**Hand-over after visit: holding chain for an engine support**

The customer makes support beams that span the engine bay of vans and light trucks. While the gearbox or mounts are off, the engine hangs from the beam. They need the chain that joins engine to beam, 10,000 strands a year.

**Load.** One strand carries 1,750 kg, held still for up to two days, several times a week. It must break at no less than four times that, and stretch visibly first. Every strand is to be proof loaded at 2.5 times the rating before it leaves the factory.

**What it fits**
- Engine end: a hardened 10 mm pin in the lifting lug. The lug is often off to one side, so the chain must line itself up in any direction.
- Beam end: a swivelling catch plate, 8 mm thick, on a threaded spindle, with an open slot 10 mm wide and 40 mm deep. The mechanic drops the chain into the slot, the plate stops it, and the spindle takes up the slack.
- The spindle is short, so the chain must catch in steps of 30 mm or less.

**Reach.** 450 mm from pin centre to catch plate, with at least 80 mm of free chain beyond the caught link as a handhold.

**Handling.** At most 1 kg. It is stored in a tray 200 x 200 x 35 mm.

**Surroundings.** Unheated workshops down to -20 °C, and up to 150 °C beside a hot exhaust. Oil, damp and knocks. The customer wants it dark, not bright.

**Price.** They are aiming at a factory cost of 7 euros a strand. Mechanics mix up the ends of their present chain, so either end should go on the engine.

---

## What hangs on one strand

The rating is 1,750 kg x 9.81 = 17.2 kN. That sets a proof load of 2.5 x 17.2 = 42.9 kN and a breaking force of at least 4 x 17.2 = 68.7 kN. The load is held still, so strength and toughness size the chain, not running wear.

The worst case is a straight pull with one end on the pin and a link caught on the plate. Every link between them then carries the full force.

## A chain that lines up by itself

| Option | Result |
|---|---|
| Flat plates on pins | Bends in one plane only, so an offset lug loads it sideways; many pieces for 7 euros |
| Long round links, 40 mm pitch | Lines up, but catches in 40 mm steps; the limit is 30 mm |
| **Short round links, 24 mm pitch** | Swings both ways at every crown and catches in 24 mm steps |

Neighbouring links stand a quarter turn apart. The slot takes one link edgewise and the next lies across it and stops. The plate swivels, so turning it a quarter turn lets it catch the links in between as well.

## The slot decides the steel

Two legs share the pull, so the breaking force is about twice the wire's area times the mean stress that the chain grade guarantees.

| Wire and grade | Breaking force | Verdict |
|---|---|---|
| Plain steel, 400 MPa | 68.7 kN needs 10.5 mm wire | Does not enter the 10 mm slot |
| Grade 8, 800 MPa, 7 mm | 77.0 mm² x 800 = 61.6 kN | Too weak |
| Grade 8, 800 MPa, 8 mm | 100.5 mm² x 800 = 80.4 kN | Enough in a straight pull; a fifth less on the slot's edges is 64.3 kN, too weak |
| **Grade 10, 1,000 MPa, 8 mm** | 100.5 mm² x 1,000 = 100.5 kN | Chosen: a fifth less on the slot's edges is still 80.4 kN |
| Grade 8, 800 MPa, 10 mm | 125.7 kN | Fills the slot; about 1.35 kg |

The caught link bears on two bare edges, and the trade takes a fifth off a chain's rating for such a seat. Grade 8 is rated at 2 t in this size, which would leave 1.6 t. I therefore take the 8 x 24 link size of EN 818-2 in grade 10, where 2.5 t less a fifth leaves 2 t. At that 19.6 kN the legs see 19,600 / 100.5 = 195 MPa. The crowns also bend, so their local stress is higher than this figure.

The wire is 23MnNiMoCr5-4. Its nickel, chromium and molybdenum let it harden through and stay strong after a hot temper. The shop sets its machines as for bolt steel 23MnB4, which is close in carbon and cold forming, but that steel would not make grade 10 chain.

## One link shape, sized by the pin

- **Length inside, 24 mm.** A seated neighbour takes 8 mm and leaves 16 mm for the 10 mm pin.
- **Width inside, 12.5 mm.** The crown's inside radius is 6.25 mm, so the 5 mm radius of the pin reaches the end of the crown without wedging.
- **Outside, 40 x 28.7 mm.** Standing across the slot, a link's crown bears on both edges and sinks only 0.9 mm between them. The next crosswise link below leaves a gap of 9.8 mm at the slot's edges, so the 8 mm plate fits between the two.

Plain end links take the pin directly. A hook or coupler would add a bought part to every strand and make the ends differ. Price and the mixed-up ends both argue against it.

## Twenty-five links

With 20 links below the caught one, the distance from pin centre to plate is 20 x 24 = 480 mm, less 5 mm for the pin's radius and 7 mm where the caught link hangs into the one below: 468 mm. Nineteen would give 444 mm, which is short of 450.

One more link is caught. The handhold beyond it needs 80 mm: three links give 72 mm, four give 96 mm. The total is 25, or 600 mm taut between the end bearing points.

## The weld, away from the crowns

A link left unwelded would open under load. Each is butt welded in the middle of one leg, where half the pull passes and the wire is straight. The leg is 11.5 mm long and the weld band 4 mm, so 3.75 mm of plain leg remains on each side. A seated neighbour stays 2 mm clear of the band.

The weld's burr is shaved to a band 8.4 mm across, which leaves 1.6 mm of total play in the slot. The trimming tool leaves three grooves 0.15 mm deep. The band stands 0.2 mm proud, so the 8 mm section stays whole.

A grade 8 strand of this size looks the same but is too weak at the slot. The other leg is therefore stamped 10 for the grade, with a letter for the batch. The stamp is at most 0.25 mm deep and takes less than 1% of the leg's section. It sits on the outside of the leg, where bending under load eases the pull.

## Made from coil, 250,000 links a year

Forged links would still need opening and joining. Wire bent on automatic machines wastes little steel and suits both the number and the price.

| Piece | Count | Material | Process | What it asks of the shape |
|---|---|---|---|---|
| Link | 25 | 23MnNiMoCr5-4, drawn to 8 mm | Stamped, bent cold, closed, butt welded and trimmed; then hardened, tempered, proof loaded and coated as a strand | One wire size, one crown radius, one plane, and a straight leg for the weld |

The crown's centre line has a radius of 10.25 mm, so the outer fibre stretches by about 4 / 10.25 = 39%. The wire must therefore be annealed when it is bent, and hardening comes after welding.

The strand is quenched from about 880 °C and tempered at about 380 °C, cooler than the 420 °C that would suit grade 8. I expect 43 to 45 HRC. Temper and hardness are still to be tested on sample links, some of them broken at -20 °C. The temper lies far above the 150 °C of the exhaust, so use does not soften the steel.

The finish is black phosphate and oil. It is thin enough to leave the fits alone. Electroplating could embrittle steel this hard. So could pickling, and the strand is blasted clean instead. Phosphating also leaves some hydrogen in the steel, so the strand is held at about 100 °C for eight hours before it is oiled. Whether that is enough is to be tested on sample links under a load held for two days.

Only the wire and the coating chemicals are bought.

## Order of assembly

1. Stamp, bend and close the first link.
2. Stamp the next, bend it into an open C, push its tip through the link before, turn it home about its crown and close it.
3. Turn the strand a quarter turn and repeat up to 25 links.
4. Weld and trim every link.
5. Harden and temper the strand.
6. Pull it to 62.8 kN, which beds the crowns into each other and brings the pitch to size. Gauge it, and break sample links from each lot.
7. Blast clean, phosphate, hold at 100 °C for eight hours, oil and inspect. Lay it in a loose spiral for the tray.

## Check against the brief

| Target | Verdict |
|---|---|
| 1,750 kg on one strand | Met by the grade: 2.5 t in a straight pull, less a fifth on bare edges, leaves 2 t; the hardness and the seat on the slot edges are to be tested |
| Breaks at 68.7 kN or more | Met by the grade: it asks 100.5 kN, and a fifth less at the slot is 80.4 kN; to be tested |
| Stretches visibly first | To be tested on sample links |
| Proof load 42.9 kN | Planned at 62.8 kN on every strand; to be tested |
| 10 mm pin | Met: 16 x 12.5 mm opening, 12.3 mm wide at the weld |
| 10 x 40 mm slot | Met: 8.4 mm at the weld band, 28.7 mm along the slot, 9.8 mm gap for the 8 mm plate |
| Lines up in any direction | Met between links: each crown swings both ways. A slanting pull at the slot, where the link has little room to lean, is to be tested |
| Steps of 30 mm or less | Met: 24 mm, with the plate turned for alternate links |
| Reach 450 mm, handhold 80 mm | Met: 468 mm and 96 mm |
| 1 kg | Met: 25 x 34.6 g = 0.865 kg |
| Tray 200 x 200 x 35 mm | Met: the coil is about 177 x 172 x 29 mm |
| -20 to 150 °C | Met by the grade, which keeps its full rating from -40 to 200 °C; the temper is to be tested at -20 °C |
| Dark, in oil and damp | Dark: met. Rust protection: to be tested |
| Either end on the engine | Met: all links are alike |
| 7 euros | Not costed; served by one link shape, coiled wire and plain ends, but grade 10 costs more than grade 8 |

Weak spots that I accept:

- One bad weld fails the strand, which is why every strand is proof loaded.
- The strength depends on the temper, and the hardness is still an estimate.
- A twisted strand jams its crowns between the legs, so it must be straightened before loading.
- The caught link bears on two slot edges, not in a shaped pocket. Grade 10 makes up for the fifth that is lost there, but the seat has to be tested in the customer's plate.
- The coating will rub off where links touch, and those spots need oil.
- Steel this hard can crack late, under a steady load, if hydrogen stays in it. The warm hold after phosphating must therefore never be skipped.

design.py (build123d, millimetres) builds the pieces and their assembly, and ends with product, the parts list, where each made piece names the folder of its shop programs. Its other words: bodies: what moves as one, the first standing still; joints: a tree, each at 0 in the pose drawn; order: each copy with the way it comes from, and how far; show: about six seconds of the product at work; set: formed after fitting; yearly: how many are made in a year; spec: the ratings, loads, sizes and flows of such a product.

FILE: design.py
"""Holding chain: 25 welded short links, 8 x 24, grade 10, lying in a loose coil."""
from build123d import *


# Link to the sizes of EN 818-2, 8 x 24, as it leaves the proof pull: the crowns take 8 mm grade 10 hooks and couplers, or a 10 mm pin.
WIRE = 8
PITCH = 24  # inside length
INNER_WIDTH = 12.5
WELD_D = 8.4  # the band left when the weld's burr is shaved off
WELD_LENGTH = 4
WELD_EDGE = 0.15  # chamfer where the band runs out
MARKS = 3  # grooves that the trimming tool leaves across the outside of the band
MARK_PITCH = 1
MARK_R = 0.3
MARK_DEPTH = 0.15  # less than the band stands proud, so the wire keeps its full section
STAMP_HEIGHT = 2  # grade and batch, on the outside of the plain leg
STAMP_WIDTH = 1.4  # of the 0
STAMP_STROKE = 0.4
STAMP_DEPTH = 0.25
BEND_R = (INNER_WIDTH + WIRE) / 2  # centre line of a crown
LEG = PITCH - INNER_WIDTH  # straight between the crowns

# The wire that is ordered has the nickel, chromium and molybdenum that grade 10 asks for.
CHAIN_STEEL = "23MnNiMoCr5-4"  # 1.6758 to DIN 17115
MACHINE_GRADE = "bolt steel 23MnB4"  # the shop's nearest to 23MnNiMoCr5-4; it only sets the machines

# Ratings of grade 10, in newtons
WORKING_LOAD = 19600  # 2 t, which is 2.5 t less a fifth for the seat on the slot's edges: 195 MPa in the legs
PROOF_LOAD = 62800  # beds the crowns in, so that they take no further set in use
BREAKING_LOAD = 100500  # at least, in a straight pull

# The coil from its outer end inward: each link's centre (x, y, z), then its heading, dip and roll.
COIL = [
    (-74.6, -14.1, 8.6, -68, 1, -155),
    (-63.6, -29.5, 11.0, -58, -15, 151),
    (-50.6, -45.0, 14.7, -55, -8, 75),
    (-39.0, -57.2, 10.5, -6, -2, -143),
    (-17.4, -58.8, 10.1, -4, -3, 146),
    (4.8, -60.2, 10.0, -1, -1, -146),
    (27.5, -56.7, 11.1, 15, -2, 138),
    (48.8, -47.9, 9.5, 31, 1, -149),
    (62.3, -32.6, 10.0, 57, 1, 145),
    (72.1, -14.2, 9.5, 72, -7, -153),
    (67.4, 3.6, 14.1, 109, 4, 70),
    (61.3, 24.9, 11.1, 95, 8, 143),
    (57.4, 46.8, 9.3, 113, -5, 27),
    (40.1, 59.0, 14.2, 153, 0, 83),
    (23.3, 70.5, 10.4, 119, 3, -36),
    (8.6, 84.4, 9.2, 169, -9, 23),
    (-9.6, 75.5, 14.0, -147, 3, -109),
    (-28.2, 63.7, 9.8, -156, 1, -33),
    (-43.6, 51.4, 8.9, -126, 0, -153),
    (-47.9, 32.3, 10.5, -85, -2, -37),
    (-40.4, 10.8, 9.9, -65, -2, -147),
    (-26.9, -4.5, 10.5, -30, 2, -37),
    (-6.6, -13.3, 8.9, -11, 0, -153),
    (14.1, -8.9, 11.1, 33, 1, -42),
    (26.3, 7.9, 8.2, 77, 2, 23),
]
LINKS = len(COIL)
PLACES = [Pos(x, y, z) * Rot(Z=heading) * Rot(Y=dip) * Rot(X=roll) for x, y, z, heading, dip, roll in COIL]

# Each further link comes open, is pushed tip first through the one before, and is turned home about its crown.
HOOK_BEND = 110  # how far that crown is bent while the link is open
HOOK_TRAVEL = 35
HOOK_TURNS = [5, 25, 80, 15, 25, 30, 35, 35, 35, 50, 20, 20, 45, 65, 0, 10, 40, 30, 0, 40, 15, 40, 10, 5]

# How each crown swings in the next (tilt, lean, turn) as both ends are drawn out and one link lies still.
STILL_LINK = 14
DRAWN_OUT = [
    (-35, -12, 16), (-4, -30, -2), (-18, -23, 19), (-4, -16, 24), (1, 25, 0), (3, -15, 18),
    (-12, 14, 16), (28, -15, 37), (-11, 2, 21), (-9, -9, 11), (3, 16, 20), (-3, -7, 9),
    (0, 4, -2), (-2, -7, -23), (13, 12, -35), (-13, 10, -8), (1, -21, -26), (-6, 18, -25),
    (24, -16, -39), (-22, -4, -15), (15, 12, -37), (-11, -24, -20), (4, 23, -45), (14, -25, -42),
]


def make_link():
    """A closed loop of round wire, long along x, butt welded in the middle of its +y leg."""
    with BuildPart() as link:
        with BuildSketch(mode=Mode.PRIVATE) as centre_line:
            SlotCenterToCenter(LEG, 2 * BEND_R)
        with BuildSketch(Plane.YZ), Locations((BEND_R, 0)):
            Circle(WIRE / 2)
        sweep(path=centre_line.wire())
        # Weld band
        with BuildSketch(Plane.YZ), Locations((BEND_R, 0)):
            Circle(WELD_D / 2)
        extrude(amount=WELD_LENGTH / 2, both=True)
        chamfer(link.edges().filter_by(GeomType.CIRCLE).filter_by(lambda e: abs(e.radius - WELD_D / 2) < 0.01), WELD_EDGE)
        # Trimming marks
        with Locations((0, BEND_R + WELD_D / 2 - MARK_DEPTH + MARK_R)), GridLocations(MARK_PITCH, 0, MARKS, 1):
            Cylinder(MARK_R, WIRE, mode=Mode.SUBTRACT)
        # Stamp: 10 for the grade and a letter for the batch, here an L
        with BuildSketch(Plane.XZ.offset(BEND_R + WIRE / 2 - STAMP_DEPTH)):
            with Locations((-1.8, 0), (1, 0)):
                Rectangle(STAMP_STROKE, STAMP_HEIGHT)
            with Locations((-0.4, 0)):
                Rectangle(STAMP_WIDTH, STAMP_HEIGHT)
                Rectangle(STAMP_WIDTH - 2 * STAMP_STROKE, STAMP_HEIGHT - 2 * STAMP_STROKE, mode=Mode.SUBTRACT)
            with Locations((1.3, (STAMP_STROKE - STAMP_HEIGHT) / 2)):
                Rectangle(1, STAMP_STROKE)
        extrude(amount=WIRE, mode=Mode.SUBTRACT)
    return link.part


def on_link(n, x):
    """The point at x on the long axis of link n."""
    return (PLACES[n - 1] * Pos(X=x)).position


def crown_joint(n):
    """Links n and n + 1 hang in each other: a loose ball joint between the insides of their crowns."""
    seat = (on_link(n, PITCH / 2) + on_link(n + 1, -PITCH / 2)) / 2
    on, moves = (n, n + 1) if n >= STILL_LINK else (n + 1, n)
    return {"name": f"crown {n}", "type": "ball", "on": f"link {on}", "moves": f"link {moves}",
            "at": list(seat), "axis": [0, 0, 1], "slack": True}


def hook_in(n, turn):
    """The way of the open link n into the link before it."""
    way = Plane(PLACES[n - 1] * Rot(Z=turn - HOOK_BEND))
    return {"put": [f"Link-{n}"], "from": list(way.x_dir), "travel": HOOK_TRAVEL,
            "turn": {"at": list(on_link(n, -LEG / 2)), "axis": list(way.z_dir), "angle": turn}}


if __name__ == "__main__":
    link = make_link()
    assembly = Compound(children=[
        *[place * link for place in PLACES],  # Link
    ])

from_still = sorted(range(1, LINKS + 1), key=lambda n: abs(n - STILL_LINK))
drawn_out = {f"crown {n}.{way}": angle for n, swing in enumerate(DRAWN_OUT, 1)
             for way, angle in zip(("tilt", "lean", "turn"), swing)}

product = {
    "name": "Holding chain, 8 mm short link",
    "yearly": 10000,
    "pieces": {"Link": {"folder": "link", "material": MACHINE_GRADE, "finish": "blackened steel", "set": True}},
    "bodies": {f"link {n}": [f"Link-{n}"] for n in from_still},
    "joints": [crown_joint(n if n < STILL_LINK else n - 1) for n in from_still[1:]],
    "order": [{"put": ["Link-1"]}, *[hook_in(n, turn) for n, turn in enumerate(HOOK_TURNS, 2)]],
    "show": [{"move": drawn_out, "seconds": 3}, {"move": dict.fromkeys(drawn_out, 0), "seconds": 3}],
    "spec": {"grams": 860,
             # The load pulls at one end crown and the support at the other; in use the strand is taut
             "loads": [{"on": f"Link-{n}", "newtons": WORKING_LOAD, "way": list(Plane(PLACES[n - 1]).x_dir * end),
                        "at": list(on_link(n, end * PITCH / 2))} for n, end in ((1, -1), (LINKS, 1))]},
}
